**Kick-off: rigid knee brace, right leg, first size**

We make orthopaedic supports and sell them through fitting dealers. They want a rigid, unpowered knee brace for people returning to activity after a ligament injury. It must stop the knee over-straightening, hold the shin back and steady the leg sideways. The wearer's leg moves it.

**Leg it fits**
- Girth 400 mm at 200 mm above the knee's centre and 360 mm at 100 mm above; 310 mm at 100 mm below and 260 mm at 240 mm below.
- Knee 95 mm across. Its axis moves back roughly 10 mm by deep bend; the brace should follow it.
- No hard contact on the bony point below the kneecap.

**Targets**
- 1,500 a year in this size, for this leg.
- At most 155 mm across the hinges, to go under loose trousers; at most 510 mm long when straight; at most 850 g.
- Bends at least 115°, with a firm limit at straight. A fitter must be able to bring that limit in, in 10° steps up to 30°, with hand tools and without dismantling the hinge.
- Carries 50 N m against over-straightening, both sides together, and 100 N sideways at the bottom of the shin.
- Must not nip skin or clothing at the knee.
- Lives with sweat and rain. Padding comes off for washing.
- Dealers stock 40 mm webbing and replace worn straps themselves.
- It will be assessed to ISO 22523.

**Money**
Works cost at most 250 dollars a brace. Tooling of up to 350,000 dollars may be spread over five years.

Processes and suppliers are open. Please come back with a layout, a parts list, and a frank account of what still has to be tested.

---

## What the leg does to the brace

- **Over-straightening.** The shin presses on the bottom of its cuff, 225 mm below the knee's centre: 50 N m / 0.225 m = 222 N. Each hinge takes 25 N m if they share equally.
- **Strap pull.** A strap 70 mm from its cuff's far band answers that moment with 50 / 0.070 = 714 N, or about 350 N at each end.
- **Sideways.** 100 N × 0.225 m = 22.5 N m. The arms stand 116 mm apart, so this becomes about 194 N up one side and down the other. One hinge alone would have to take it as tilt, so there are two.

There is no motor, battery or cable. The leg supplies all the torque, and the hinge only has to swing freely.

## A hinge that moves with the knee

| Option | Result |
|---|---|
| One pivot a side | Thinnest and cheapest, but its axis stays put while the knee's moves back 10 mm, so the cuffs drag on the leg |
| Four-bar linkage | Follows the knee, but needs four pins a side |
| Two pivots, geared together | Two pins a side; both turn equally |

I take the geared pair: 20-tooth sectors of module 1.25 at 25 mm centres. At 130° each arm has turned 65°, and the centre of rotation has moved 12.5 × sin 65° = 11 mm back.

Each arm runs on a PTFE-lined bush and an 8 mm stainless pin held at both ends by plates. The pins' shoulders set the plates apart and leave 0.3 mm of end play. The stack ends 70 mm from the leg's middle on each side.

## Frames that 1,500 a year can pay for

- **Carbon laminate** is stiffer and lighter, but two frames a brace mean 3,000 hand lay-ups a year, each to be trimmed. That does not suit a 250-dollar brace.
- **Aluminium uprights with separate cuffs**: a bar 200 × 28 × 3.4 mm weighs 54 g, against 44 g for 5.8 mm of filled nylon. It also needs bending to the leg and fastening to its cuff.
- **Moulded glass-filled nylon** gives cuff, uprights and hinge head in one shot. The tooling budget is 350,000 / 7,500 = 47 dollars a brace.

Moulding wins. The tool's outside parts leave in four directions, so the cuffs' edges lean back at least 2° from their part's pull. Pockets under the shells go down to a 2 mm floor. Near the hinges the uprights stay solid for strength; they cool slowly and may sink a little. White 1.8 mm PC-ABS shells cover the pockets and carry no strap load.

## Getting 25 N m from metal into nylon

The extension stop meets each arm's toe between 11.4 and 18 mm in front of its pivot. The force is 25 / 0.0147 = 1,700 N, and the pressure 1,700 / (6.6 × 3.42) = 75 MPa. Nylon teeth and toes would creep under that, so the arms are 7075-T6 aluminium.

Each arm runs on as a tang, with its end 53 to 56 mm along the upright from the pivot, and the frame is moulded round it. Nylon flows through three 4.5 mm holes and locks it. Near the hinge, (5.8 − 3.42) / 2 = 1.2 mm of nylon covers each face. The four tangs differ, because each follows its own upright.

## Stops a fitter can change

A set-screw stop could drift and would be hard to set alike on both sides. Instead, an insert drops through a window in the outer plate and takes one M3 screw. At 0° both arms only squeeze it, so the screw carries nothing. The front insert's head is 19 mm wide. The rear one's is 14 mm but longer, so neither enters the other's window. Pairs of front inserts for 10, 20, 30 and 40° come in the brace's box.

The cap disc snaps out with a blade. Behind it, the 40.5 mm opening reaches the stops and pivot screws while the hinge stays shut.

## Straps that pull from any direction

A slot in the frame would fix the strap's angle and load its edge on other legs. Here each strap turns through an aluminium ring held in a chafe of doubled webbing, which swivels on a post. A single chafe puts 350 N × 5.85 mm = 2.0 N m on its post. Two straps share a twin post, whose outer chafe alone puts 350 N × 8.95 mm = 3.1 N m on it. So each post has a 10 mm shoulder on the frame and an M4 screw from the leg side.

There are five straps. The front one on the shin crosses a window and presses the tibia back through a 10 mm pad. A tail carries half the pull, 175 N. With 80 × 36 mm of hook tape engaged, at about 8 N/cm², it holds 230 N when new; worn and wet tape is still to be tested.

## Clear of bone and skin

The shin's bridge swells outward in front, away from the bony point, and has a 4 mm pad. Inside the knee a round cover hides the places where the arms close on the stops. Outside, the frame's head does so, with felt over its rivet holes. These are among the points to show in the ISO 22523 assessment, with strength and the materials against the skin.

## Pieces, materials and processes

| Pieces | Material | Process |
|---|---|---|
| 2 frames, hinge cover | PA6-GF30 | injection moulded; frames drilled in a jig |
| 2 shells, trim, 2 cap rings, 2 cap discs | PC-ABS | injection moulded |
| 3 buttons, clip, knob | PA6 | injection moulded |
| 4 toothed arms | 7075-T6 | laser-cut, rolled, milled, hard anodised |
| 2 inner plates | stainless 304 | laser-cut, pivot holes milled |
| 2 outer plates | 7075-T6 | laser-cut, pivot holes milled |
| 4 stops, and 8 exchange stops in the box | 7075-T6 | milled |
| 4 pins | stainless 304 | turned |
| 4 posts | 7075-T6 | turned |
| Anchor plate | 7075-T6 | laser-cut, tapped |
| 4 washers | acetal | laser-cut |
| 5 straps, 5 chafes, 5 hook tabs | fabric | laser-cut, sewn |
| 4 strap tabs | PET | laser-cut, sewn |
| 2 wings | ASA sheet | laser-cut |
| Liners and pads | foam, spacer fabric, felt | laser-cut |

Bought in: four flanged bushes, five rings, threaded inserts, and stainless screws with locking patches.

## Putting it together, taking it apart

1. Press the bushes into the arms, mould the frames round the arms, and bond on the shells.
2. Fit clip, posts, straps and buttons, then the liners.
3. Slide the outer hinge's inner plate into the head from behind and rivet its pins.
4. Bring the shin over the lower pin with both arms in mesh.
5. Insert the inner hinge's plate and pins from the knee side.
6. Add washers, outer plates, stops and cap discs, then the knee pad.

Liners peel off hook tape. With the liner out, a hex key frees a strap.

## Check against the brief

| Target | Verdict |
|---|---|
| Leg girths | Cuffs are shaped to them; fit to be tested |
| Knee 95 mm across | Met: 97.7 mm clear over the pad |
| Axis moves back about 10 mm | Met: 11 mm at 130° |
| No hard contact on bone | To be tested on legs |
| 155 mm across hinges | Met: 140 mm, with 15 mm left for thicker arms |
| 510 mm long | Met: about 470 mm, to the top of the flexible thigh wing |
| 850 g | About 760 g by a piece-by-piece sum, before arms and tangs grow; to be weighed |
| 115° bend, limit at straight | Range met: 0 to 130°. Firm limit missed: about 6.5° of give expected; to be tested once stiffened |
| Limit in 10° steps | Steps met by exchange inserts for 10 to 40°, which come in the box; these can also load their screws, the 40° one by an estimated 970 N. Whether screw, thread and window hold that isn't shown, and must be worked out for each insert before release |
| 50 N m | Missed: too little in hand for repeated loading; to be tested once the arms are thicker |
| 100 N sideways | Missed: the thigh frame may take a set; to be tested once the tangs are longer |
| No nipping | Closing points covered; to be tested |
| Sweat and rain | Mostly stainless, anodised and plastic parts, open drainage; the arms' bores are bare under bronze bushes and must be sealed; to be tested |
| Washable padding | Met: liners and pads lie on hook tape and peel off |
| 40 mm webbing | Width met: 41 mm rings; a hex key frees worn straps. New ones need loop-faced webbing, an eye or hem, and sewn hook tape: we must ask whether dealers stock and sew these |
| ISO 22523 | To be tested |
| 1,500 a year, 250 dollars | Not costed, and neither are the moulds for 13 different pieces against 350,000 dollars; both need quotes before tools are ordered. Moulded frames, laser-cut soft parts and shared hinge pieces serve it |

Weak spots. The first three must be cured before release; the rest stay open too, each with its remedy:

- At 50 N m I estimate 85 MPa in the inner thigh upright's neck, against about 110 MPa at break for moist nylon. That neck must stay solid. The inner shin arm may reach 430 MPa at its heel's root, against 503 MPa yield. Factors of 1.3 and 1.2 are too thin for a load that keeps returning: the arms must be thicker, with the frames round them, and their tangs run on into the cuffs' bands, so pockets and screws in their way must move. The 15 mm still free leave room for this; whether the 90 g do must be summed.
- The frames give. I expect about 6.5° past the stop on a rigid leg, and clearly more through soft tissue. Laminate would be stiffer. A healing ligament needs a firmer limit, so this give decides how far the tangs run.
- 100 N sideways on an empty shin cuff may leave the thigh frame with a slight set. The longer tangs must carry this too, without set.
- Nylon creeps under the post screws. Locking patches keep them from turning out, but don't restore the clamping force. What remains of it against 3.1 N m must be worked out, and metal sleeves set in the frames if it is too little.
- Some strap screws' heads, the thigh button's among them, lie beyond or across a liner's edge, so they are sunk 0.3 mm below the frame's face. The liners must be recut to cover them.
- The fibre is glass. "Carbon" in a catalogue name would describe only the look, so the model's present name, "Carbon-fibre knee brace", must change before sale.

The model that follows still has the thin arms and short tangs. Once they are redrawn, a brace must be loaded on a rigid leg before anyone wears it.

design.py (build123d, millimetres) builds the pieces and their assembly, and ends with product, the parts list, where each made piece names the folder of its shop programs. Its other words: bodies: what moves as one, the first standing still; joins: how the copies of a body hold; joints: a tree, each at 0 in the pose drawn; holds_by: the pair that keeps a setting, or hand, or load; stops: copies that meet at the end of a range; loops: pins that close a linkage; couples: gears, screws, belts and cables; order: each copy with the way it comes from, and how far; show: about six seconds of the product at work; stands: false if it is held, hung or bolted down; mounted: what a wall, door or bench holds; yearly: how many are made in a year; spec: the ratings, loads, sizes and flows of such a product. Part 1 of 3:

FILE: design.py
"""Carbon-fibre knee brace for the right leg, with two geared polycentric hinges. The wearer's leg moves it."""
from collections import namedtuple
from functools import cache, partial
from itertools import accumulate
from math import acos, atan2, ceil, copysign, cos, degrees, hypot, pi, radians, sin, tan

from build123d import *


KNEE_HEIGHT = 245
THIGH_TILT, SHIN_TILT = -30, 4
FLEXION = SHIN_TILT - THIGH_TILT
EXTENSION_LIMIT = 0  # of the stop that is fitted; others are cut for 10, 20, 30 and 40 degrees
FLEXION_LIMIT = 130

# Hinge stack, from the middle of the knee outward
KNEE_WIDTH = 100
COVER_T, COVER_FLOOR = 3.6, 2.2
INNER_PLATE_T, FLANGE_T, ARM_T, WASHER_T, END_PLAY, OUTER_PLATE_T = 3.04, 1, 3.42, 2.5, 0.3, 2.28
PLATE_GAP = FLANGE_T + ARM_T + WASHER_T + END_PLAY
FRAME_T = 5.8
UNDER_CAP, RING_LIFT = 1.6, 0.4  # the outer plate runs clear of the uprights with the end play taken up, and the cap ring stands further back
INNER_PLATE_Y = KNEE_WIDTH / 2 + COVER_FLOOR
BUSH_Y = INNER_PLATE_Y + INNER_PLATE_T
OUTER_PLATE_Y = BUSH_Y + PLATE_GAP
ARM_Y = BUSH_Y + FLANGE_T + ARM_T / 2
UPRIGHT_Y = OUTER_PLATE_Y - UNDER_CAP

# Each cuff is a cone through two rings (z, centre x, centre y, radius), z from the middle of the straight knee.
# Between the two heights of "blend" it flattens into the parallel sides that carry the hinges; "hold" keeps it wide on the way.
# Between the angles of "crest" it swells out toward the cone and back, so that the shin's bridge stands clear of the bone.
Cuff = namedtuple("Cuff", "way rings blend hold knee_front flatness crest heights slide")
THIGH = Cuff(1, ((100, -1, -3, 66), (200, -6, -13, 73)), (26, 100), 2, 54, 3.8, None, range(-80, 241, 10), (0.05, 0.1, -1))
SHIN = Cuff(-1, ((-100, 2, -2, 58), (-240, -6, -6.5, 50)), (-20, -125), 0, 35, 3.3, (-90, -40, -42, 86), range(-270, 31, 10), (0.37, -0.05, -1))
MM_PER_DEGREE = 1.1
KNEE_BACK, UPRIGHT_TAPER = 64, 0.018  # the sides stay flat toward the rear, and close in downward as the whole leg does
# A shell slides on from the narrow end of its cuff. The studs of buttons and posts stand in its holes, and pin it while the glue sets
SHELL_GAP, SHELL_T, LINER_T = 0.2, 1.8, 3
PANEL_EDGE, PANEL_RAMP, PANEL_RISE, PANEL_WALL = -81, 4, 2.4, 1.5  # the raised side panel of the thigh shell
TONGUE_AT, TONGUE_RAMP, TONGUE_T = 145, 3, 1.2  # below it, the shell steps down and runs under the strap
LIP_AT, LIP_RAMP, LIP_FADE, LIP_RISE = (-86, -2), 20, (134, 194), 2.9  # it swells over that strap's fixed end
TRIM_FROM, TRIM_TO, TRIM_W, TRIM_T, TRIM_GAP = -96, 184, (1.2, 3), 2, 0.1  # along the panel's upper rear edge

# Frames and shells are moulded. Their outside is formed by four parts of the tool, which leave to the rear, outward, to the front and inward.
# Each row gives a height and the angles at which these parts meet. Every edge leans back far enough to let its part go
PULLS, DRAFT, SPLIT_LAP = ((-1, 0, 0), (0, -1, 0), (1, 0, 0), (0, 1, 0)), 2, 1.5
FRAME_SPLITS = {
    THIGH: ((-80, -134, -30, 45, 120), (95, -134, -32, 45, 120), (160, -134, -46, 45, 120), (240, -134, -50, 45, 120)),
    SHIN: ((-270, -120, -62, 52, 120), (-205, -120, -74, 54, 120), (-112, -120, -58, 56, 120), (-70, -120, -32, 58, 120), (-44, -120, -32, 72, 120), (30, -120, -32, 72, 120))}
SHELL_SPLITS = {cuff: tuple((z, rear, outer, front, inner) for z, rear, outer, _, inner in FRAME_SPLITS[cuff]) for cuff, front in ((THIGH, 34), (SHIN, 44))}

# Toothed arms, about their pivot: x forward, y along the upright
MODULE, TEETH, PRESSURE_ANGLE, BACKLASH = 1.25, 20, 20, 0.15
PITCH_R = MODULE * TEETH / 2
TIP_R, ROOT_R = PITCH_R + MODULE, PITCH_R - 1.25 * MODULE
TOOTH_STEP, SECTOR_TEETH = 360 / TEETH, 6
TOE, TOE_BACK = ((8, -8.5), (18, -8.5)), (18, -5)  # the face that meets the extension stop
HEEL = ((-10.2, 7), (-13.5, 14))  # meets the flexion stop squarely, and so cannot wedge it out
FACE_ROOT_R = 6  # where toe and heel spring from the sector
# Each arm runs on as a tang, round which its frame is moulded
# tang: its corners (x, y, radius). rolls: a point of the roll's middle line, that line's slant, the angle and the inside radius.
Arm = namedtuple("Arm", "cuff side first_tooth tang keys rolls")
OUTER_THIGH_ARM = Arm(THIGH, -1, -TOOTH_STEP, ((12.5, 10, 20), (8, 29, 60), (-2, 54, 5), (-19, 54, 5)), ((1, 15), (-2, 24), (-9, 47)), (((0, 33), -20, 7, 100),))
INNER_THIGH_ARM = Arm(
    THIGH, 1, -TOOTH_STEP, ((12, 4, 12), (15, 13, 25), (27, 35, 40), (32, 53, 5), (19, 56, 5), (13, 38, 40), (-8, 15, 4)),
    ((1, 15), (7, 23), (24, 47)), (((26, 48), -80, 34, 50),))
SHIN_ARM = Arm(SHIN, -1, -TOOTH_STEP / 2, ((10, 9, 20), (10, 54, 5), (-4, 54, 5), (-7, 26, 30)), ((2, 15), (2, 24), (3, 47)), (((0, 31), -30, 2, 100),))
INNER_SHIN_ARM = Arm(
    SHIN, 1, -TOOTH_STEP / 2, ((10, 7, 18), (10.5, 30, 60), (13.5, 54, 5), (1.5, 54, 5), (-3.5, 21, 16)), ((3, 15), (4, 24), (7, 47)), (((0, 33), -45, -4.5, 100),))
ARMS = (OUTER_THIGH_ARM, SHIN_ARM, INNER_SHIN_ARM, INNER_THIGH_ARM)
KEY_HOLE_D = 4.5  # the melt runs through these holes, and locks the tang in
FRAME_END = 10  # from the pivot to where the frame begins
HEEL_RELIEF = ((-7.5, FRAME_END + 0.8), (-12, 22), (-70, 41))  # keeps the frame off the flexion stop
FRONT_RELIEF = {-1: ((34, FRAME_END - 0.2),), 1: ((34, 5), (9, 5.5), (4.6, FRAME_END + 0.3))}  # the inner uprights run on in front, under the boss
END_DRAFT = 1.5

# Pivots, plates and stops
BUSH_D, BUSH_OD, BUSH_L, FLANGE_D, FLANGE_R, BUSH_CHAMFER, BUSH_OVERSIZE = 8, 10, 5.5, 15, 1, 1.1, 0.05
JOURNAL_D, PIN_HOLE_D, SPIGOT_D, SPIGOT_L, SPIGOT_RELIEF = 7.96, 6, 5.92, 2, 0.15
TENON_D, RIVET_HEAD_D, PIN_THREAD_L, PIN_DRILL_L = 6.5, 8, 7, 8.2
LEAD_IN = 0.3
WASHER_D, WASHER_BORE = 16, 10.4
INNER_PLATE_W, EAR_W, EAR_BLEND, OUTER_PLATE_D = 18, 9, 3, 64
# The stops drop in through windows of the outer plate. One head is the wider and one the longer, so neither enters the other's window.
# The arms bear on a stop as far out as bears_to. Beyond that it falls away from them, so that nothing shuts near the shield's edge
Stop = namedtuple("Stop", "face knee_angle bears_to head_from head_w")
EXTENSION_STOP, FLEXION_STOP = Stop(TOE, EXTENSION_LIMIT, 20, 8, 19), Stop(HEEL, FLEXION_LIMIT, 16, 6, 14)
STOP_NOSE, STOP_BACK, STOP_ROOM, STOP_PLAY, STOP_CORNER_R, STOP_SCREW_X = 9, 19.5, 0.5, 0.2, 1.5, 14.5
STOP_HEAD_T, GRIP_TO, GRIP_H = 1.8, 11, 3.6  # a ridge on the head, for finger and thumb
CLEARANCE = {3: 3.4, 4: 4.5}
PITCH = {3: 0.5, 4: 0.7}
INSERT_L, SPOT_D, HEAD_SUNK = {3: 4, 4: 6}, 6.2, 0.3
PLAY = 0.25  # round what sits in a moulded piece

# Covers, caps and buttons
COVER_D, COVER_EDGE_R, TIP_ROOM = 46, 1.2, 0.6
# The outer thigh upright flows into a round head, on the knee side of the hinge. Its outline (x, z) runs out under both uprights.
HEAD_D, HEAD_Y, HEAD_T, HEAD_CROWN = 71, 48.6, 4, 0.012
HEAD_NECK = [(9, 39), (5, 49, 6), (-8, 49, 6), (-8, 35)]
HEAD_TAIL = [(-33, -33), (-22, -52, 8), (-8, -40)]
HEAD_ARCS = (range(120, 196, 15), range(-75, 61, 15))
HEAD_RAMP, NECK_RAMP = (4, 48, 7.2), (17, 47, 7.4)  # from, to and rise: its face climbs to the upright's, and its knee side follows
NECK_REAR, NECK_LATER = (-6, -14), 12  # toward the rear they climb later, and leave the slot its floor
TAIL_RAMP = (-8, -40, 1.1)  # from, to and fall: toward its tail the face falls away, clear of the shin upright that swings over it
# The inner plate slides into a slot of the head from behind. Its pins are riveted through two holes, which a pad then covers
SLOT_FRONT, SLOT_BOTTOM, SLOT_CORNER_R, SLOT_FLOOR, SLOT_DRAFT = 20.5, -22.5, 16, 51.6, 0.6
RIVET_HOLE_D, KNEE_PAD_D, KNEE_PAD_T = 9, 48, 1
CAP_D, CAP_RIM_H, CAP_H, CAP_CROWN_D, CAP_FLOOR, CAP_EDGE_R = 68, 2.6, 7.5, 49, 6, 2
CAP_DISC_D, DISC_T, DISC_DOME, DISC_GROOVE = 44, 1.3, 0.2, 1
CAP_SEAT_W, LEDGE_T, SKIRT_INSET, SKIRT_T, SKIRT_L = 5, 1.3, 2, 1.5, 3.2
FINGER_FROM, FINGER_TO, FINGER_GAP, BARB, BARB_W, BARB_LAND, RELEASE_ANGLE = 1.5, 14.5, 1, 0.6, 3, 0.1, 50
PRY_W, PRY_ANGLE = 5, 20  # a notch at the ring's rear lets a blade under the disc's rim
SHIN_BUTTON = (36, 30)  # across the rim and the crown
BUTTON_RIM_H, BUTTON_H, CROWN_H, CROWN_DOME = 1.6, 2.8, 1.5, 0.5
# The other two buttons: their corners (along the strap, across it, radius), and from the edge inward (inset, height)
THIGH_BUTTON = ((-27, 12, 13), (-18, -21, 15), (35, -20, 9), (37, 23, 4), (2, 19, 80))
THIGH_BUTTON_EDGE, THIGH_BUTTON_CROWN = ((0, 0), (0.1, 1.6), (0.7, 2.4), (1.8, 2.8)), ((2.4, 2), (2.6, 3.5), (3.4, 4.2))
UPPER_SHIN_BUTTON = ((0, 21, 8), (-17, 9, 18), (-15, -19, 14), (15, -19, 14), (17, 9, 18))
UPPER_SHIN_BUTTON_EDGE = ((0, 0), (0.1, 1.2), (0.7, 2), (2, 2.5), (6, 2.9))
BUTTON_CORE, BUTTON_WALL, HUB_D = 2.2, 4, 18  # the thick ones are hollow between hub and rim
STUD_D, STUD_SUNK, STUD_HOLE_PAST, STUD_DRAFT, SEAT_D, SEAT_FLARE, SEAT_ROOT, STRAP_SQUEEZE = 10, 1, 1.6, 0.7, 16, 45, 0.5, 0.3
SEAT_DEEP, DIMPLE_DEEP = 9, 2.2  # a dimple in each button's seat keeps its wall thin, and starts the drill
# The clip is a stepped latch, under an oval knob
CLIP_AT, CLIP_W, CLIP_ENDS, CLIP_T, CLIP_STEP_AT, CLIP_STEP_H = (-104, 162, 5), 14, (-12, 17), 1, 3.5, 1.6
KNOB_SIZE, KNOB_H, KNOB_EDGE, KNOB_STEM_D = (10, 12), 3.6, 1.2, 7

# Outlines on the cuffs: (degrees from the front, z) and, at a corner, its radius. The other points steer a flowing curve.
OUTER_END, INNER_END = PITCH_R + FRAME_END - 5, PITCH_R - 2
# The outer upright sweeps widely into the band above the strap, since moulded nylon bears no notch there
THIGH_FRAME = [
    (-103, OUTER_END, 3), (-76, OUTER_END, 3), (-79, 40), (-85, 59), (-89, 90), (-88, 146, 12),  # outer upright
    (-68, 143), (-58, 128), (-55, 97, 10), (-28, 93), (-1, 82), (18, 70), (49, 58), (62, 37),  # arch
    (73, 25), (79, INNER_END, 2), (100, INNER_END, 3), (100, 29), (90, 44), (79, 58), (70, 82), (71, 104), (85, 122), (85, 156),  # inner upright
    (85, 197, 12), (60, 193), (20, 187), (-25, 188), (-56, 192), (-82, 200), (-106, 210, 12), (-117, 180, 8),  # top
    (-137, 173, 10), (-137, 149, 10), (-120, 148.5, 4), (-120, 90), (-114, 59), (-106, 33)]
THIGH_SHELL = [
    (-139, 146, 12), (-117, 146, 2), (-117, 126, 4), (-93, 126, 4), (-93, 147, 3),  # tongue
    (-84, 147), (-66, 139), (-53, 129), (-46, 112), (-42, 99), (-22, 95), (-1, 86), (18, 76), (48, 66), (58, 47),
    (66, 35, 2), (73, 41, 2), (67, 58), (64, 82), (68, 106), (83, 124), (83, 158),  # tail
    (83, 199, 11), (60, 195), (20, 189), (-25, 190), (-56, 194), (-79, 201, 6), (-84, 205.5, 5),  # top, with the panel's shoulder
    (-107, 213, 12), (-118, 182, 8), (-139, 175, 12)]
SIDE_VENT = [(-93, 160, 3), (-74, 153), (-52, 146, 2), (-66, 171), (-88, 181, 4)]
FRONT_VENT = [(-19, 126, 3), (8, 128, 3), (8, 150), (-10, 157), (-28, 159, 2)]
SIDE_OPENING = [(-90, 160, 2), (-74, 154), (-56, 149, 2), (-66, 167), (-86, 175, 6)]  # the frame shows inside the vents
VENT_LIP = 1.5
SHIN_FRAME = [
    (-77, -OUTER_END, 3), (-103, -OUTER_END, 3), (-101, -40), (-98, -70), (-98, -105), (-104, -140), (-102, -170, 8), (-84, -173, 5),  # outer upright
    (-95, -234, 14), (-60, -242), (-20, -244), (40, -244), (87, -241, 16),  # bottom band
    (85, -200), (85, -170), (88, -140), (89, -104), (91, -66), (95, -46), (99, -30), (101, -INNER_END, 3), (78, -INNER_END, 2), (74, -26),  # inner upright
    (68, -41), (48, -46), (20, -50), (-5, -55), (-24, -59), (-49, -65), (-63, -78),  # bridge
    (-65, -95, 4), (-72, -93), (-74, -78), (-74, -66), (-76, -36)]  # the gap beside it closes at the strap in a sweep, without a notch
SHIN_SHELL = [
    (-96, -101, 6), (-97, -122), (-103, -142), (-103, -174, 9), (-74, -176, 5), (-84, -230, 14), (-56, -236), (-20, -237.5), (10, -239), (40, -237.5),
    (84, -236, 14), (81, -200), (83, -170), (85, -140), (84, -104), (81, -70), (80, -34, 2), (73.5, -34, 2),
    (67, -44), (48, -48), (20, -52), (-5, -57), (-22, -61), (-46, -69), (-58, -82), (-63, -104),
    (-63, -141, 3), (-69, -141, 3), (-69, -108), (-73, -101, 3)]  # a slit runs on under the front strap
SHIN_WINDOW = [(-46, -112), (-52, -145), (-67, -207, 8), (-30, -211), (8, -209, 16), (13, -150), (7, -73, 3), (-20, -80), (-34, -89)]
SHIN_OPENING = [(-49, -112), (-55, -145), (-64, -206, 8), (-30, -210), (14, -208, 18), (34, -145), (34, -72, 5), (-21, -78), (-37, -86)]  # in the frame
# Under the shells, the frames are cored out to a wall with ribs
POCKET_FLOOR, POCKET_R = 2, 6
POCKETS = {
    THIGH: [[(12, 137), (44, 137), (44, 186), (12, 182)], [(12, 85), (28, 80), (44, 116), (44, 134), (12, 134)],
            [(50, 111), (62, 111), (61, 140), (50, 140)], [(50, 143), (79, 143), (79, 167), (61, 168), (61, 188), (50, 186)],
            [(-35, 164), (-10, 160), (9, 151), (9, 182), (-35, 183)], [(-21, 100), (9, 87), (9, 125), (-21, 123)],
            [(-46, 144), (-30, 144), (-39, 164), (-39, 186), (-72, 191), (-57, 167)], [(-91, 186), (-91, 198), (-103, 202), (-111, 176), (-96, 172)]],
    SHIN: [[(39, -54), (57, -51), (56, -100), (39, -100)], [(39, -103), (55, -103), (54, -140), (39, -140)], [(38, -143), (54, -143), (53, -167), (33, -167)],
           [(31, -181), (52, -181), (51, -208), (25, -208)], [(15, -214), (51, -211), (50, -237), (15, -237)], [(56, -189), (80, -189), (79, -233), (55, -235)],
           [(-27, -215), (12, -214), (12, -236), (-27, -236)], [(-73, -213), (-30, -215), (-30, -235), (-76, -230)],
           [(-18, -64), (35, -53), (35, -68), (-18, -74)], [(63, -78), (80, -78), (81, -116), (61, -116)], [(60, -138), (81, -138), (80, -166), (58, -166)],
           [(-94, -124), (-74, -124), (-73, -145), (-98, -145)], [(-94, -104), (-90, -104), (-90.5, -121), (-95, -121)],
           [(-98, -164), (-84, -165), (-84, -168), (-97, -167)]]}
REAR_RELIEF = (70, 103, 0.6)  # between these angles the leg side falls away by so much, to let the core out to the rear
# Liners
THIGH_LINER = [
    (-119, 103, 6), (-88, 103, 6), (-86, 150), (-82, 171, 8), (-62, 165), (-52, 143, 8), (-50, 103, 6),
    (8, 103), (46, 122), (81, 136, 10), (81, 195, 10), (60, 191.5), (20, 185), (-25, 185), (-56, 189), (-82, 197), (-103, 205, 9), (-119, 168, 20)]
SHIN_LINER = [
    (-92, -112, 6), (-94, -164), (-80, -170), (-89, -231, 11), (-58, -237), (-20, -239), (40, -239), (82, -237, 13), (81, -200), (81, -170),
    (84, -140), (82, -94, 6), (54, -84, 6), (44, -112), (36, -146), (18, -210, 20), (-30, -212), (-66, -210, 10), (-66, -112, 6)]
# The thigh's liner closes the front vent. Behind the side vent it is cut away, and a pale pad of spacer fabric spans the gap.
VENT_PAD, VENT_PAD_T = [(-96, 140, 8), (-40, 134, 8), (-40, 180, 8), (-96, 184, 8)], 1

# Edge profiles: (share of the thickness from the leg side, how far the edge falls back there)
FRAME_EDGE = ((0, 0), (0.72, 0), (0.9, 0.5), (1, 1.5))
HEAD_EDGE = ((0, 1.3), (0.1, 0.4), (0.24, 0), (0.94, 0.25), (1.12, 0.6), (1.22, 1.3), (1.22, 3), (1, 3.9))  # with its raised rim
SHELL_EDGE = ((0, 0), (0.45, 0), (0.82, 0.4), (1, 1.3))
BEVEL_EDGE = ((0, 0), (0.35, 0), (0.85, 1.6), (1, 3))
CUT_EDGE = ((0, 0), (1, 0))
STEP_SPACING = 0.8
RIM_POINTS, LEAN_BLEND = 24, 4  # points to each stretch of an edge, and over which its lean is eased

# Bands: straps, wings and pad. Each starts at an anchor (degrees, z, height over the frame), leans with the limb
# (forward, inward) and goes forward (1) or back (-1). Its run lists (radius, degrees) toward the leg, or (0, length).
# A strap then bends on last_r until it points at its chafe, whose post stands at the angle post_at.
# Its tail is cut so that 80 mm of hook tape or more still lies on the loop face when the strap is pulled snug on the limb.
STRAP_W, STRAP_T, TAIL_R, NOSE, NOSE_R = 40, 1.5, 4, 17, 16
TAB_L, TAB_T = 40, 0.8  # a smooth tab is sewn over each strap's eye
TABBED_T = STRAP_T + TAB_T - STRAP_SQUEEZE
HOOK_L, CALF_HOOK_L, HOOK_W, HOOK_T, HOOK_INSET = 90, 80, 36, 1, 5  # hook tape under a strap's tail
HOOK_R, CALF_HOOK_R = 80, 50  # the bend on which a strap closes
FOLD_OVER, JOG_R = 20, 8
# The lower thigh strap is hemmed round a plate, which two screws draw down into a bed of the frame
ANCHOR_T, ANCHOR_SIZE, ANCHOR_SCREW_AT, HEM_GAP, HEM_LAP, STRAP_BED = 3.04, (11, 38), 10, 0.1, 24, 54
BED_END_R, BED_END, BED_TOP = 6, 50, (-0.08, 0.06, 1)  # the bed's end is rounded, and its upper wall lies square to this way
# Each strap turns through a loop that hinges in a chafe of doubled webbing. The chafe swivels on a post, so the loop lies in the line of pull
LOOP_WIRE, LOOP_SLOT, LOOP_CORNER_R = 4, (8, 41), 3
LOOP_PITCH, FOLD_R = LOOP_SLOT[0] + LOOP_WIRE, (LOOP_WIRE + STRAP_T) / 2
CHAFE_NOSE, CHAFE_NOSE_R, CHAFE_REACH, CHAFE_OVER, CHAFE_JOG_R, CHAFE_SEAT_D, CHAFE_SEAT_H = 15, 14, 15, 45, 3, 15, 4.3
CHAFE_LAP = STRAP_T + HEM_GAP
CHAFE_T = CHAFE_LAP + STRAP_T
# A post stands on the frame with its shoulder, and in it with its spigot. A screw from the leg side draws it tight
POST_HEAD_D, POST_HEAD_T, POST_SPIGOT_L, POST_MOUTH, POST_KEY, POST_SOCKET_L, SWIVEL_ROOM = 16, 2, 2.2, 0.4, 5, 2.5, 0.2
POST_HOLE_D = 6
WING_T, PAD_T = 1, 4
TIBIA_PAD_AT, TIBIA_PAD_SIZE, TIBIA_PAD_T, TIBIA_PAD_R = 64, (46, 34), 10, 8  # on the front strap, in the shin's window
THIGH_LEAN, SHIN_LEAN = (1.5, -8.5), (10, 6)
Band = namedtuple("Band", "cuff anchor lean way nose run last_r post_at tail", defaults=(0, 0, 0))
# The thigh's front strap swings wide behind, to clear the inner upright on the way to its loop
THIGH_FRONT_STRAP = Band(THIGH, (-36, 118, 1.4), THIGH_LEAN, -1, ANCHOR_SIZE[0] / 2, ((0, ANCHOR_SIZE[0]), (50, 16), (72, 69), (HOOK_R, 100)), 45, 69, 150)
THIGH_REAR_STRAP = Band(THIGH, (-126, 159, 6.4), (-4, -9), -1, NOSE, ((0, 28), (40, 24), (HOOK_R, 110)), 30, 69, 110)
# The upper shin button holds two straps: one presses the tibia back, the other hangs the brace above the calf.
SHIN_BUTTON_AT, SHIN_STRAP_H, SHIN_TAB, TWIN_POST_AT = (-82, -114), 5.5, (0, 30), 73
CALF_RUN = (SHIN_TAB, (20, 60), (0, 28))
SHIN_FRONT_STRAP = Band(SHIN, (*SHIN_BUTTON_AT, SHIN_STRAP_H), SHIN_LEAN, 1, NOSE, (SHIN_TAB, (20, 31), (HOOK_R, 75)), 12, TWIN_POST_AT, 108)
UPPER_CALF_STRAP = Band(SHIN, (*SHIN_BUTTON_AT, SHIN_STRAP_H - TABBED_T), SHIN_LEAN, -1, NOSE, CALF_RUN, CALF_HOOK_R, TWIN_POST_AT, 105)
CALF_STRAP = Band(SHIN, (-87, -155, 4.9), (10, 10), -1, NOSE, CALF_RUN, CALF_HOOK_R, 72, 100)
STRAPS = (THIGH_FRONT_STRAP, THIGH_REAR_STRAP, SHIN_FRONT_STRAP, UPPER_CALF_STRAP, CALF_STRAP)
BUTTONS = {THIGH_REAR_STRAP: WING_T, SHIN_FRONT_STRAP: TABBED_T, CALF_STRAP: 0}  # the strap under each button, and what lies under that
POSTS = (THIGH_FRONT_STRAP,), (THIGH_REAR_STRAP,), (UPPER_CALF_STRAP, SHIN_FRONT_STRAP), (CALF_STRAP,)  # the straps whose chafes share a post
CALF_STRAPS = (UPPER_CALF_STRAP, CALF_STRAP)  # their chafes reach past the frame's edge, and turn their folds to the leg
CALF_WING = Band(SHIN, (-72, -200, -7), (12, 1.5), -1, 0, ((53, 28), (43, 36), (66, 20), (38, 88), (64, 42)))
SHIN_PAD = Band(SHIN, (-76, -85, -10), (0, -3.5), 1, 0, ((54, 47), (33, 45), (88, 27)))
# Their flat outlines: (length along the run, z)
THIGH_WING_FLAT = [(1, -20, 16), (52, -21), (84, -46), (156, -52, 30), (188, -4), (188, 30, 12), (120, 30), (100, 20, 40), (1, 20, 16)]
WING_TOP = -24  # the calf wing's root is bonded to the frame, under the liner
CALF_WING_FLAT = [(1, WING_TOP, 4), (40, WING_TOP), (80, -32), (118, -20), (144, -16, 7), (139, 10, 4), (160, 2), (176, 22), (176, 44, 8), (110, 42), (66, 40), (40, 43), (1, 42, 3)]
SHIN_PAD_FLAT = [(1, -16, 6), (24, -16), (36, 2), (66, 11), (110, 9, 6), (110, 23, 6), (66, 27), (40, 23), (16, 19), (1, 11, 8)]
LINER_SCREW_AT = (54, -174)


# ---- Curved plates

def ease(share):
    share = min(max(share, 0), 1)
    return share * share * (3 - 2 * share)


def cone(cuff, angle, z):
    (z0, *first), (z1, *second) = cuff.rings
    x, y, r = (a + (b - a) * (z - z0) / (z1 - z0) for a, b in zip(first, second))
    return x + r * cos(radians(angle)), y + r * sin(radians(angle))


def mixed(first, second, share):
    return [a + (b - a) * share for a, b in zip(first, second)]


def skin(cuff, angle, z):
    """A point of the frame's outer face."""
    if not cuff.blend:
        return Vector(*cone(cuff, angle, z), z)
    (start, end), c, s = cuff.blend, cos(radians(angle)), sin(radians(angle))
    depth, width = cuff.knee_front if c > 0 else KNEE_BACK, UPRIGHT_Y + UPRIGHT_TAPER * min(z - start, 0)
    flat = (abs(c / depth) ** cuff.flatness + abs(s / width) ** cuff.flatness) ** (-1 / cuff.flatness)
    share = min(max((z - start) / (end - start), 0), 1)
    spot = mixed((flat * c, flat * s), cone(cuff, angle, end + (z - end) / (1 + cuff.hold * (1 - share))), ease(share))
    if cuff.crest:
        rises, top, falls, foot = cuff.crest
        spot = mixed(spot, cone(cuff, angle, z), ease((angle - rises) / (top - rises)) * ease((foot - angle) / (foot - falls)))
    return Vector(*spot, z)


def on_cuff(cuff, angle, z):
    """That point, and the way out from it."""
    p = skin(cuff, angle, z)
    return p, (skin(cuff, angle + 0.001, z) - p).cross(skin(cuff, angle, z + 0.001) - p).normalized()


def cuff_place(cuff, angle, z, height=0):
    """A place over that point: y along the limb, z away from the leg."""
    p, n = on_cuff(cuff, angle, z)
    return Plane(p + n * height, x_dir=Vector(0, 0, 1).cross(n), z_dir=n).location


def lifted(surface, u, v, height):
    p, n = surface(u, v)
    return p + n * height


def flowing(outline, stretch=1.0, spacing=2.5):
    """Points along an outline, counter-clockwise, with its corners rounded. stretch: millimetres in one unit across."""
    corners = [(Vector(u * stretch, v), r[0] if r else None) for u, v, *r in outline]
    if sum(a.cross(b).Z for (a, _), (b, _) in zip(corners, corners[1:] + corners[:1])) < 0:
        corners.reverse()
    curves = []
    for k, (p, radius) in enumerate(corners):
        legs = corners[k - 1][0] - p, corners[(k + 1) % len(corners)][0] - p
        half = radians(180 - legs[0].get_angle(legs[1])) / 2
        a, b = (p + leg.normalized() * min(leg.length / 2, radius * tan(half) if radius else leg.length) for leg in legs)
        curves.append((a, p, b, half))
    points = []
    for (a, p, b, half), (following, *_) in zip(curves, curves[1:] + curves[:1]):
        steps = ceil(max(degrees(half) / 9, (b - a).length / spacing))
        for t in (i / steps for i in range(steps)):
            weights = (1 - t) ** 2, 2 * t * (1 - t) * cos(half), t * t
            points.append((a * weights[0] + p * weights[1] + b * weights[2]) / sum(weights))
        steps = round((following - b).length / spacing)
        points += [b + (following - b) * (i / steps) for i in range(steps)]
    return [(p.X / stretch, p.Y) for p in points]


def leftward(outline, stretch=1.0):
    """For each point of an outline, the step that goes one millimetre to its left."""
    points = [Vector(u * stretch, v) for u, v in outline]
    ways = [((p - a).normalized() + (b - p).normalized()).normalized() for a, p, b in zip(points[-1:] + points, points, points[1:] + points[:1])]
    return [(-way.Y / stretch, way.X) for way in ways]


def inset(outline, by, stretch=1.0):
    return [(u + du * by, v + dv * by) for (u, v), (du, dv) in zip(outline, leftward(outline, stretch))]


def distances(points):
    """How far along a closed row of points each one lies."""
    return list(accumulate(((b - a).length for a, b in zip(points, points[1:] + points[:1])), initial=0))


def rail(points, parameters):
    """A smooth closed curve through points, in short stretches."""
    spline, along, parts = Edge.make_spline(points, periodic=True, parameters=parameters), distances(points), ceil(len(points) / RIM_POINTS)
    shares = [along[len(points) * k // parts] / along[-1] for k in range(parts + 1)]
    return [spline.trim(a, b) for a, b in zip(shares, shares[1:])]


def trimmed(blank, wire):
    """What lies inside a closed wire that is drawn on a curved face."""
    return blank.split_by_perimeter(blank.make_holes([wire]).inner_wires()[0], Keep.INSIDE).face()


def sheet(surface, grid, height):
    """The face at a height over a surface."""
    return Shell.make_loft([Wire([Edge.make_spline([lifted(surface, u, v, height(u, v)) for u in grid[0]], parameters=list(grid[0]))]) for v in grid[1]]).face()


def pulls_at(splits, p):
    """The ways in which the parts of the tool leave that lie at a point, or next to it."""
    low, high = next((a, b) for a, b in zip(splits, splits[1:]) if p.Z <= b[0])
    angles, angle = mixed(low, high, (p.Z - low[0]) / (high[0] - low[0]))[1:], degrees(atan2(p.Y, p.X))
    return [Vector(PULLS[sum(split < angle + lap for split in angles) % len(PULLS)]) for lap in (-SPLIT_LAP, SPLIT_LAP)]


def leans(surface, height, points, steps, splits):
    """How far an edge must fall back for each millimetre of its thickness. steps: one millimetre into the plate at each point."""
    needs, row = [], [lifted(surface, u, v, height(u, v)) for u, v in points]
    for (u, v), (du, dv), before, p, after in zip(points, steps, row[-1:] + row, row, row[1:] + row[:1]):
        n, across = surface(u, v)[1], p - lifted(surface, u + du, v + dv, height(u, v))
        square = (after - before).cross(n).normalized()
        out = square * across.dot(square)
        needs.append(max(0, *((tan(radians(DRAFT)) - out.normalized().dot(pull)) / n.dot(pull) / out.length for pull in pulls_at(splits, p))))
    for blend in (max, lambda near: sum(near) / len(near)):
        needs = [blend([needs[(k + i) % len(needs)] for i in range(-LEAN_BLEND, LEAN_BLEND + 1)]) for k in range(len(needs))]
    return needs


def rim(surface, inner, outer, points, profile, way, stretch, splits=None, past=0, stock=0, mouth=False):
    """The rails of an edge, from the leg side outward. way: 1 round a plate, -1 round a window or pocket. mouth: the points give the last rail, not the first."""
    steps = [(way * du, way * dv) for du, dv in leftward(points, stretch)]
    needs = leans(surface, inner, points, steps, splits) if splits else [0] * len(points)
    columns = []
    for (u, v), (du, dv), need in zip(points, steps, needs):
        thickness, falls = outer(u, v) - inner(u, v), [profile[0][1]]
        for (a, _), (b, fall) in zip(profile, profile[1:]):
            least = falls[-1] + need * thickness * (b - a)
            falls.append(max(fall, least) if splits else fall)
        rows = [(share, fall - mouth * falls[-1]) for (share, _), fall in zip(profile, falls)]
        rows[0] = mixed((0, rows[0][1] - stock), rows[1], -past / (thickness * rows[1][0]))
        spots = [(u + du * fall, v + dv * fall, share) for share, fall in rows]
        columns.append([lifted(surface, a, b, (1 - share) * inner(a, b) + share * outer(a, b)) if k or not past else lifted(surface, a, b, inner(a, b) - past)
                        for k, (a, b, share) in enumerate(spots)])
    return [rail(list(row), distances([surface(u, v)[0] for u, v in points])) for row in zip(*columns)]


def panel(surface, grid, inner, outer, edges, stretch=1.0, splits=None, past=0, stock=0, pockets=()):
    """A plate between two heights over a surface. edges: (points, profile) of its outline, then of each window.
    splits: of its mould. pockets: the points round each, which are sunk into its outer face.
    For cutting the mould, it runs on past its leg side, and has some stock on its edges there."""
    floor = lambda u, v: inner(u, v) + POCKET_FLOOR
    rims = [rim(surface, inner, outer, points, profile, -1 if k else 1, stretch, splits, past, stock) for k, (points, profile) in enumerate(edges)]
    walls = [rim(surface, floor, outer, points, CUT_EDGE, -1, stretch, splits, mouth=True) for points in pockets]
    faces = [Face.make_surface_from_curves(a, b) for rails in rims + walls for lower, upper in zip(rails, rails[1:]) for a, b in zip(lower, upper)]
    for side, height, holes in ((0, lambda u, v: inner(u, v) - past, rims[1:]), (-1, outer, rims[1:] + walls)):
        faces.append(trimmed(sheet(surface, grid, height), Wire(rims[0][side])).make_holes([Wire(rails[side]) for rails in holes]))
    floors = sheet(surface, grid, floor) if walls else None
    return Solid(Shell(faces + [trimmed(floors, Wire(rails[0])) for rails in walls])).fix()


def level(height):
    return lambda u, v: height


def on_flat(u, v):
    return Vector(u, v), Vector(0, 0, 1)


def cuff_grid(cuff, stepped=False):
    """The angles and heights that a cuff's faces are laid through. stepped: closer at the steps of the side panel."""
    angles, heights = {*range(-160, 126, 5)}, {*cuff.heights}
    if stepped:
        angles |= {*range(PANEL_EDGE - PANEL_RAMP - 4, PANEL_EDGE + 4), PANEL_EDGE + 8}
        heights |= {*range(TONGUE_AT - TONGUE_RAMP - 3, TONGUE_AT + 5), TONGUE_AT - 8, TONGUE_AT - 11, TONGUE_AT + 7, TONGUE_AT + 10}
    return sorted(angles), sorted(heights)


def over_steps(points):
    """More points where an outline climbs the side panel."""
    near = lambda angle, z: 0 < side_panel(angle - 2, z + 2) and side_panel(angle + 2, z - 2, PANEL_WALL) < 1
    parts = lambda a, b: ceil(hypot(b[0] - a[0], b[1] - a[1]) / STEP_SPACING) if near(*a) or near(*b) else 1
    return [mixed(a, b, k / parts(a, b)) for a, b in zip(points, points[1:] + points[:1]) for k in range(parts(a, b))]


def cuff_panel(cuff, inner, outer, edges, stepped=False, pockets=(), **moulded):
    """A plate on a cuff."""
    if stepped:
        edges, pockets = [(over_steps(points), profile) for points, profile in edges], [over_steps(points) for points in pockets]
    grid = [[step for step in steps if min(values) - 20 < step < max(values) + 20] for steps, values in zip(cuff_grid(cuff, stepped), zip(*edges[0][0]))]
    return panel(partial(on_cuff, cuff), grid, inner, outer, edges, MM_PER_DEGREE, pockets=pockets, **moulded)


def leg_side(cuff, angle, z):
    """The height of a frame's leg side."""
    start, end, fall = REAR_RELIEF
    return frame_face(cuff, angle, z) - FRAME_T + fall * (max(angle - start, 0) / (end - start)) ** 2


def side_panel(angle, z, inset=0):
    """How much of the side panel's rise a spot of the thigh has."""
    return ease((PANEL_EDGE - inset - angle) / PANEL_RAMP) * ease((z - inset - TONGUE_AT) / TONGUE_RAMP + 1)


def lip(angle, z):
    """The shell's swell over the hem. It fades upward more slowly than the cuff widens, so that the core comes out."""
    (rear, front), (full, gone) = LIP_AT, LIP_FADE
    return LIP_RISE * ease((angle - rear) / LIP_RAMP) * ease((front - angle) / LIP_RAMP) * ease((gone - z) / (gone - full))


def frame_face(cuff, angle, z):
    return PANEL_RISE * side_panel(angle, z, PANEL_WALL) if cuff == THIGH else 0


def shell_inside(cuff, angle, z):
    return SHELL_GAP + frame_face(cuff, angle, z) + (lip(angle, z) if cuff == THIGH else 0)


def shell_outside(cuff, angle, z):
    tongue = ease((PANEL_EDGE - angle) / PANEL_RAMP) - side_panel(angle, z)
    return SHELL_GAP + SHELL_T + (PANEL_RISE * side_panel(angle, z) - (SHELL_T - TONGUE_T) * tongue + lip(angle, z) if cuff == THIGH else 0)


def contour(outline, grow=0):
    """An outline's points on a cuff, moved outward by grow."""
    return inset(flowing(outline, MM_PER_DEGREE), -grow, MM_PER_DEGREE)


# ---- Bands

def run_length(run):
    return sum(abs(radius) * radians(amount) if radius else amount for radius, amount in run)


def first_part(run, length):
    marks = accumulate((run_length([part]) for part in run), initial=0)
    return [(radius, amount * min((length - mark) / run_length([(radius, amount)]), 1)) for (radius, amount), mark in zip(run, marks) if mark < length]


def walk(run, length=None):
    """The place reached along a run: x points on, y toward the leg."""
    place = Location()
    for radius, amount in run if length is None else first_part(run, length):
        place *= Pos(0, radius) * Rot(0, 0, amount if radius > 0 else -amount) * Pos(0, -radius) if radius else Pos(amount, 0)
    return place


def on_band(run, length, z):
    place = Plane(walk(run, length) * Pos(0, 0, z))
    return place.origin, -place.y_dir


def band_section(run, inside, outside):
    """The band seen along the limb, between two distances from its middle."""
    marks = list(accumulate((run_length([part]) for part in run), initial=0))
    at = lambda length, side: (walk(run, length) * Pos(0, side)).position
    with BuildSketch() as section:
        with BuildLine():
            for side in (inside, -outside):
                for (radius, _), a, b in zip(run, marks, marks[1:]):
                    ThreePointArc(at(a, side), at((a + b) / 2, side), at(b, side)) if radius else Line(at(a, side), at(b, side))
            for end in (marks[0], marks[-1]):
                Line(at(end, inside), at(end, -outside))
        make_face()
    return section.sketch


def band_panel(run, thickness, outline):
    """A sheet that is cut to a flat outline and rolled along a run."""
    lengths = [run_length(run) * k / 48 for k in range(49)]
    return panel(partial(on_band, run), (lengths, (-60, 60)), level(-thickness / 2), level(thickness / 2), [(flowing(outline), CUT_EDGE)])


def anchor_place(band):
    """Where a band is anchored: x along it, z away from the leg."""
    p, n = on_cuff(band.cuff, *band.anchor[:2])
    axis = Vector(tan(radians(band.lean[0])), tan(radians(band.lean[1])), 1) * band.way
    return Plane(p + n * band.anchor[2], x_dir=axis.cross(n), z_dir=axis.cross(n).cross(axis)).location


def band_place(band, thickness=STRAP_T):
    return anchor_place(band) * Pos(-band.nose, 0, thickness / 2) * Rot(-90, 0, 0)


def alongside(run, distance):
    """The run that lies so much nearer to the leg."""
    return [(radius and radius - distance, amount) for radius, amount in run]


def backward(run):
    return [(-radius, amount) for radius, amount in reversed(run)]


def hem_run(strap):
    """From a hem's cut end, along the strap's leg side and round the anchor plate."""
    flat, (radius, amount), *rest = strap.run
    fold, lap = ANCHOR_T + STRAP_T, STRAP_T + HEM_GAP
    first, second, between = radius - fold + JOG_R, radius - lap - JOG_R, 2 * JOG_R  # the triangle of the jog's centres and the strap's
    rise = degrees(acos((first ** 2 + between ** 2 - second ** 2) / (2 * first * between)))
    passed = degrees(acos((first ** 2 + second ** 2 - between ** 2) / (2 * first * second)))
    sewn = first_part(alongside([(radius, amount - passed), *rest], lap), HEM_LAP)
    return [*backward([flat, (-JOG_R, rise), (JOG_R, rise + passed), *sewn]), (fold / 2, 180)]


def fold(lap, over, jog_r):
    """A run round a loop's wire that comes back lap away from itself, and how far short of the wire it does so."""
    turn = radians(over)
    closing = (FOLD_R * (1 + cos(turn)) - jog_r * (1 - cos(turn)) - lap) / sin(turn)
    return [(-FOLD_R, 180 + over), (0, closing), (jog_r, over)], (FOLD_R + jog_r) * sin(turn) + closing * cos(turn)


def chafe_run():
    turn, short = fold(CHAFE_LAP, CHAFE_OVER, CHAFE_JOG_R)
    return [(0, CHAFE_NOSE + CHAFE_REACH), *turn, (0, CHAFE_NOSE + CHAFE_REACH - short)]


def eye_height(layer):
    """From a post's shoulder to the middle of its first (0) or second (1) chafe."""
    return CHAFE_SEAT_H + (layer + 0.5) * CHAFE_T


@cache
def post_place(post):
    """At a post's shoulder; z points away from the leg, and lies in the plane of its strap."""
    cuff, angle, z, band = post[0].cuff, post[0].post_at, post[0].anchor[1], Plane(band_place(post[0]))
    for _ in range(6):
        z -= (skin(cuff, angle, z) - band.origin).dot(band.z_dir) / band.z_dir.Z
    p, n = on_cuff(cuff, angle, z)
    return Plane(p, x_dir=band.z_dir.cross(n), z_dir=n - band.z_dir * n.dot(band.z_dir)).offset(-STUD_SUNK).location


@cache
def eye_place(strap):
    """The middle of a chafe's eye, as a place of the strap's run."""
    post = next(post for post in POSTS if strap in post)
    eye = Plane(band_place(strap).inverse() * post_place(post) * Pos(0, 0, eye_height(post.index(strap))))
    return Pos(eye.origin.X, eye.origin.Y) * Rot(0, 0, degrees(atan2(eye.z_dir.Y, eye.z_dir.X)) + 90)


def chafe_place(strap):
    return band_place(strap) * eye_place(strap) * Rot(180 * (strap not in CALF_STRAPS), 0, 0) * Pos(CHAFE_NOSE, -CHAFE_LAP / 2) * Rot(0, 0, 180)

@cache
def standing_run(strap):
    """From a strap's nose to its loop."""
    wire = (band_place(strap) * walk(strap.run) * Pos(0, strap.last_r)).inverse() * chafe_place(strap) * Pos(CHAFE_NOSE + CHAFE_REACH, -FOLD_R)
    x, y, _ = wire.position
    radius = strap.last_r + FOLD_R
    straight = (x * x + y * y - radius * radius) ** 0.5
    return [*strap.run, (strap.last_r, degrees(atan2(x, -y) - atan2(straight, radius)) % 360), (0, straight - LOOP_PITCH)]


def strap_run(strap):
    """The whole strap: round the leg, through its loop, and back on itself."""
    standing, lap = standing_run(strap), STRAP_T + HOOK_T
    turn, short = fold(lap, FOLD_OVER, JOG_R)
    return [*standing, *turn, *first_part(backward(alongside(first_part(standing, run_length(standing) - short), -lap)), strap.tail)]


def loop_place(strap):
    """The middle of a loop; x points to its chafe."""
    return band_place(strap) * walk(standing_run(strap)) * Pos(LOOP_PITCH / 2, -FOLD_R) * Rot(90, 0, 0)


def hook_place(strap):
    """Near the tail's end; the hook tape runs from here toward the loop."""
    run = strap_run(strap)
    return band_place(strap) * walk(run, run_length(run) - HOOK_INSET) * Rot(0, 0, 180) * Pos(0, (STRAP_T + HOOK_T) / 2)


def tab_place(strap):
    return band_place(strap) * Pos(0, STRAP_SQUEEZE - (STRAP_T + TAB_T) / 2)


def tab_run(strap):
    return alongside(first_part(strap.run, TAB_L), STRAP_SQUEEZE - (STRAP_T + TAB_T) / 2)


def button_place(strap):
    """On the underside of a button's flange."""
    return anchor_place(strap) * Pos(0, 0, TABBED_T)


def stud_length(strap):
    return strap.anchor[2] - frame_face(strap.cuff, *strap.anchor[:2]) + TABBED_T + STUD_SUNK


def stud_end(strap):
    return button_place(strap) * Pos(0, 0, -stud_length(strap))


FROM_BELOW = Rot(180, 0, 0)
HEM_PLACE = band_place(THIGH_FRONT_STRAP) * walk(hem_run(THIGH_FRONT_STRAP)).inverse()
ANCHOR_PLACE = anchor_place(THIGH_FRONT_STRAP) * Pos(0, 0, -ANCHOR_T)
ANCHOR_HOLES = ((0, ANCHOR_SCREW_AT), (0, -ANCHOR_SCREW_AT))
HOOK_RUN, CALF_HOOK_RUN = (first_part(alongside([(radius, 180)], -(STRAP_T + HOOK_T) / 2), length) for radius, length in ((HOOK_R, HOOK_L), (CALF_HOOK_R, CALF_HOOK_L)))
TIBIA_PAD_RUN = alongside([(HOOK_R, 45)], (STRAP_T + TIBIA_PAD_T) / 2)
TIBIA_PAD_FLAT = [(1 + x * TIBIA_PAD_SIZE[0], z * TIBIA_PAD_SIZE[1] / 2, TIBIA_PAD_R) for x, z in ((0, -1), (1, -1), (1, 1), (0, 1))]
TIBIA_PAD_PLACE = band_place(SHIN_FRONT_STRAP) * walk(SHIN_FRONT_STRAP.run, TIBIA_PAD_AT) * Pos(0, (STRAP_T + TIBIA_PAD_T) / 2)


# ---- Screws of the cuffs

CLIP_PLACE = cuff_place(THIGH, *CLIP_AT)
KNOB_PLACE, KNOB_STEM_L = CLIP_PLACE * Pos(0, 0, CLIP_T), CLIP_AT[2] + CLIP_T - PANEL_RISE + STUD_SUNK
KNOB_END = KNOB_PLACE * Pos(0, 0, -KNOB_STEM_L)


def on_leg_side(cuff, place, sunk=HEAD_SUNK):
    """Under a place, just inside the frame's leg side; z points to the leg."""
    plane, face = Plane(place), leg_side_face(cuff)
    depth = min(((plane.origin - p).dot(plane.z_dir) for p, _ in face.find_intersection_points(Axis(plane.origin, plane.z_dir))), key=abs)
    return place * Pos(0, 0, sunk - depth) * FROM_BELOW


@cache
def leg_side_face(cuff):
    return sheet(partial(on_cuff, cuff), cuff_grid(cuff, cuff == THIGH), partial(leg_side, cuff))


def post_screw(post):
    return on_leg_side(post[0].cuff, post_place(post))


def button_screw(strap):
    return on_leg_side(strap.cuff, button_place(strap))


def strap_screws():
    return [on_leg_side(THIGH, ANCHOR_PLACE * Pos(hole)) for hole in ANCHOR_HOLES]


def knob_screw():
    return on_leg_side(THIGH, KNOB_END)


def liner_screw():
    """It sits tight on its insert, and its head locates the shin liner."""
    return on_leg_side(SHIN, cuff_place(SHIN, *LINER_SCREW_AT), -0.1)


def bores(places, diameter, depth):
    """Holes that go in from these places."""
    return [place * Solid.make_cylinder(diameter / 2, depth + 2, Plane.XY.offset(-depth)) for place in places]


def drilled(place, d, countersink, depth):
    """A hole that goes in from a place, where its countersink is so wide."""
    head, hole = max(countersink, d) / 2, d / 2
    cone = [(head + 2, 2), (hole, hole - head)] if countersink else [(hole, 2)]
    with BuildPart() as room:
        revolve(turned([(0, 2), *cone, (hole, -depth), (0, -depth)]), Axis.Z)
    return place * room.part


def flared(outline, depth):
    """A seat that widens as it runs down from its outline, so that it draws from a slanting pull."""
    return Solid.extrude_taper(outline.face(), (0, 0, depth), -SEAT_FLARE).mirror(Plane.XY)


# ---- Hinge

PIVOTS = ((0, PITCH_R), (0, -PITCH_R))
STOP_SCREWS = ((STOP_SCREW_X, 0), (-STOP_SCREW_X, 0))


def arm_place(arm):
    """An arm on the outer (-1) or inner (1) side of its cuff."""
    return Pos(0, arm.side * ARM_Y, arm.cuff.way * PITCH_R) * Rot(arm.cuff.way * 90, 0, 0) * Pos(0, 0, -ARM_T / 2)


def to_leg(arm):
    """The way to the leg, along an arm's z."""
    return arm.side * arm.cuff.way


def polar(radius, angle):
    """A point of a sector, by its angle from the line of centres toward the back of the knee."""
    return Vector(-radius * sin(radians(angle)), -radius * cos(radians(angle)))


def tooth_half(radius):
    """Half the angle that an involute tooth spans at a radius."""
    involute = lambda angle: tan(angle) - angle
    base = PITCH_R * cos(radians(PRESSURE_ANGLE))
    return degrees(pi / (2 * TEETH) - BACKLASH / (4 * PITCH_R) + involute(radians(PRESSURE_ANGLE)) - involute(acos(min(base / radius, 1))))


def working_edge(arm):
    """An arm's machined edge: toe, teeth and heel."""
    flank = (PITCH_R * cos(radians(PRESSURE_ANGLE)), PITCH_R, TIP_R)
    middles = [arm.first_tooth + k * TOOTH_STEP for k in range(SECTOR_TEETH)]
    foot = lambda middle, side: polar(flank[0], middle + side * tooth_half(flank[0]))
    with BuildLine() as edge:
        for middle in middles:
            for side in (-1, 1):
                ThreePointArc(*(polar(r, middle + side * tooth_half(r)) for r in flank))
            ThreePointArc(*(polar(TIP_R, middle + side * tooth_half(TIP_R)) for side in (-1, 0, 1)))
        for a, b in zip(middles, middles[1:]):
            ThreePointArc(foot(a, 1), polar(ROOT_R, (a + b) / 2), foot(b, -1))
        for middle, side, face in ((middles[0], -1, TOE), (middles[-1], 1, HEEL)):
            root = polar(ROOT_R, middle + side * TOOTH_STEP / 2)
            RadiusArc(root, foot(middle, side), side * (flank[0] - ROOT_R))
            FilletPolyline(root, *face, radius=FACE_ROOT_R)
    return edge.wire()


def tang_edge(arm):
    corners = [TOE_BACK, *(corner[:2] for corner in arm.tang), HEEL[1]]
    return FilletPolyline(*corners, radius=[corner[2] for corner in arm.tang], mode=Mode.PRIVATE)


def arm_outline(arm):
    with BuildSketch() as outline:
        with BuildLine():
            add(working_edge(arm))
            Line(TOE[1], TOE_BACK)
            add(tang_edge(arm))
        make_face()
    return outline.sketch


@cache
def roll_starts(arm):
    """For each roll: where it begins on the flat (y runs through it), the radius of the sheet's middle, and its length."""
    starts = []
    for at, slant, angle, inside in arm.rolls:
        radius = copysign(inside + ARM_T / 2, angle)
        length = radius * radians(angle)
        starts.append((Pos(*at, ARM_T / 2) * Rot(0, 0, slant) * Pos(0, -length / 2), radius, length))
    return starts


def into_roll(start, x, y):
    return (start.inverse() * Pos(x, y)).position.Y


def rolled(arm, x, y, rolls=None):
    """The move that the rolls, or the first few of them, give to this spot of the flat."""
    move = Location()
    for start, radius, length in roll_starts(arm)[:rolls]:
        along = min(max(into_roll(start, x, y), 0), length)
        move *= start * Pos(0, 0, radius) * Rot(degrees(along / radius), 0, 0) * Pos(0, -along, -radius) * start.inverse()
    return move


def rolled_stretch(arm, face):
    """A stretch of the flat, made thick: it lies wholly within one roll, or in none."""
    x, y, _ = face.center()
    for k, (start, radius, length) in enumerate(roll_starts(arm)):
        if 0 < into_roll(start, x, y) < length:
            on_roll = lambda p: (rolled(arm, p.X, p.Y) * Pos(p)).position
            outline = Wire([Edge.make_spline([on_roll(edge @ (i / RIM_POINTS)) for i in range(RIM_POINTS + 1)]) for edge in face.edges()])
            reach, turn = 2 * face.bounding_box().diagonal, degrees(length / radius)
            line = Edge.make_line((-reach, 0, -radius - ARM_T / 2), (reach, 0, -radius - ARM_T / 2))
            cylinder = rolled(arm, x, y, k) * start * Pos(0, 0, radius) * Rot(turn / 2 - abs(turn), 0, 0) * Face.revolve(line, 2 * abs(turn), Axis.X)
            return Solid.thicken(trimmed(cylinder, outline), ARM_T, normal_override=Plane(rolled(arm, x, y)).z_dir)
    return rolled(arm, x, y) * Solid.extrude(face, (0, 0, ARM_T))


@cache
def arm_blank(arm):
    flat = arm_outline(arm)
    for start, _, length in roll_starts(arm):
        for along in (0, length):
            flat = split(flat, Plane(start * Pos(0, along) * Rot(90, 0, 0)), keep=Keep.BOTH, mode=Mode.PRIVATE)
    with BuildPart() as part:
        add([rolled_stretch(arm, face) for face in flat.faces()])
    return part.part


def bush_mouth(arm):
    """The middle of the bore on the arm's leg side; z points to the leg."""
    return Pos(0, 0, ARM_T) if to_leg(arm) > 0 else FROM_BELOW


@cache
def toothed_arm(arm):
    blank = arm_blank(arm)
    with BuildPart() as part:
        add(blank)
        with Locations(bush_mouth(arm)):  # the chamfer takes the bend under the bush's flange
            CounterSinkHole(BUSH_OD / 2, BUSH_OD / 2 + BUSH_CHAMFER, counter_sink_angle=90)
        with Locations([rolled(arm, *key) * Pos(key) for key in arm.keys]):
            Cylinder(KEY_HOLE_D / 2, 3 * ARM_T, mode=Mode.SUBTRACT)
    return part.part


def make_outer_thigh_arm():
    return toothed_arm(OUTER_THIGH_ARM)


def make_inner_thigh_arm():
    return toothed_arm(INNER_THIGH_ARM)


def make_shin_arm():
    return toothed_arm(SHIN_ARM)


def make_inner_shin_arm():
    return toothed_arm(INNER_SHIN_ARM)


def stop_head(stop):
    """The part of a stop that lies in the outer plate's window, pointing along +x."""
    with BuildSketch() as outline:
        Circle(STOP_BACK)
        with Locations((stop.head_from, 0)):
            Rectangle(STOP_BACK, stop.head_w, align=(Align.MIN, Align.CENTER), mode=Mode.INTERSECT)
        fillet(outline.vertices().filter_by(lambda v: abs(v.Y) > 1), STOP_CORNER_R)
    return outline.sketch


def stop_body(stop):
    """The part that both arms meet with their faces, at the stop's angle of the knee."""
    a, b = (Vector(p).rotate(Axis.Z, stop.knee_angle / 2) + Vector(0, PITCH_R) for p in stop.face)
    half = lambda x: a.Y + (b.Y - a.Y) * (x - abs(a.X)) / (abs(b.X) - abs(a.X))
    with BuildSketch() as outline:
        flank = [(x, half(x)) for x in (stop.bears_to, STOP_NOSE)]
        Polygon(*((x, -y) for x, y in flank[::-1]), (sum(flank[0]), 0), *flank, align=None)
        add(stop_head(stop), mode=Mode.INTERSECT)
        with Locations(*PIVOTS):  # the teeth pass here
            Circle(TIP_R + STOP_ROOM, mode=Mode.SUBTRACT)
    return outline.sketch


def stop_insert(stop):
    """It stands on an ear of the inner plate. The arms squeeze it, so that its screw carries nothing."""
    with BuildPart() as part:
        extrude(stop_body(stop), PLATE_GAP, dir=(0, 0, -1))
        extrude(stop_head(stop), STOP_HEAD_T + GRIP_H, dir=(0, 0, 1))
        with Locations((GRIP_TO, 0, STOP_HEAD_T)):
            Box(STOP_BACK, stop.head_w, GRIP_H, align=(Align.MIN, Align.CENTER, Align.MIN), mode=Mode.SUBTRACT)
        with Locations((STOP_SCREW_X, 0)):
            Hole(CLEARANCE[3] / 2)
    return part.part


def make_extension_stop():
    return stop_insert(EXTENSION_STOP)


def make_flexion_stop():
    return stop_insert(FLEXION_STOP)


def inner_plate_outline(play=0):
    with BuildSketch() as outline:
        SlotCenterToCenter(2 * PITCH_R, INNER_PLATE_W + 2 * play, rotation=90)
        SlotCenterToCenter(2 * STOP_SCREW_X, EAR_W + 2 * play)
        fillet(outline.vertices().sort_by_distance((0, 0))[:4], EAR_BLEND - play)
    return outline.sketch


def make_inner_plate():
    with BuildPart() as part:
        extrude(inner_plate_outline(), INNER_PLATE_T)
        with Locations(FROM_BELOW), Locations(*PIVOTS):
            CounterSinkHole(TENON_D / 2, RIVET_HEAD_D / 2, counter_sink_angle=90)
        with Locations((0, 0), *STOP_SCREWS):
            Hole(3 / 2)
    return part.part


def outer_plate_outline():
    with BuildSketch() as outline:
        Circle(OUTER_PLATE_D / 2)
        for stop, turn in ((EXTENSION_STOP, 0), (FLEXION_STOP, 180)):
            add(offset(stop_head(stop), STOP_PLAY, mode=Mode.PRIVATE), rotation=turn, mode=Mode.SUBTRACT)
    return outline.sketch


def make_outer_plate():
    with BuildPart() as part:
        extrude(outer_plate_outline(), OUTER_PLATE_T)
        with Locations(FROM_BELOW), Locations(*PIVOTS):
            CounterSinkHole(PIN_HOLE_D / 2, PIN_HOLE_D / 2 + SPIGOT_RELIEF, counter_sink_angle=90)
    return part.part


def turned(profile):
    """The half section of a round piece, from (radius, z) points."""
    with BuildSketch(Plane.XZ) as section:
        with BuildLine():
            Polyline(*profile, close=True)
        make_face()
    return section.sketch


PIN_SHOULDER = INNER_PLATE_T + PLATE_GAP
PIN_TOP = PIN_SHOULDER + SPIGOT_L


def pivot_pin(tenon):
    """Its two shoulders hold the plates apart. tenon: (radius, z) points from the axis to the lower shoulder."""
    drill_r = (4 - PITCH[4]) / 2
    with BuildPart() as part:
        revolve(turned([
            *tenon, (JOURNAL_D / 2, INNER_PLATE_T), (JOURNAL_D / 2, PIN_SHOULDER - LEAD_IN), (JOURNAL_D / 2 - LEAD_IN, PIN_SHOULDER),
            (SPIGOT_D / 2, PIN_SHOULDER), (SPIGOT_D / 2, PIN_TOP - LEAD_IN), (SPIGOT_D / 2 - LEAD_IN, PIN_TOP),
            (4 / 2, PIN_TOP), (4 / 2, PIN_TOP - PIN_THREAD_L), (drill_r, PIN_TOP - PIN_THREAD_L),
            (drill_r, PIN_TOP - PIN_DRILL_L), (0, PIN_TOP - PIN_DRILL_L - drill_r / tan(radians(59)))]), Axis.Z)
    return part.part


def make_pivot_pin():
    """Turned from cold-drawn bar and riveted flush into the inner plate; the outer plate carries its other end."""
    return pivot_pin([(0, 0), (RIVET_HEAD_D / 2, 0), (TENON_D / 2, (RIVET_HEAD_D - TENON_D) / 2), (TENON_D / 2, INNER_PLATE_T)])


def make_thrust_washer():
    with BuildPart() as part:
        with BuildSketch():
            Circle(WASHER_D / 2)
            Circle(WASHER_BORE / 2, mode=Mode.SUBTRACT)
        extrude(amount=WASHER_T)
    return part.part
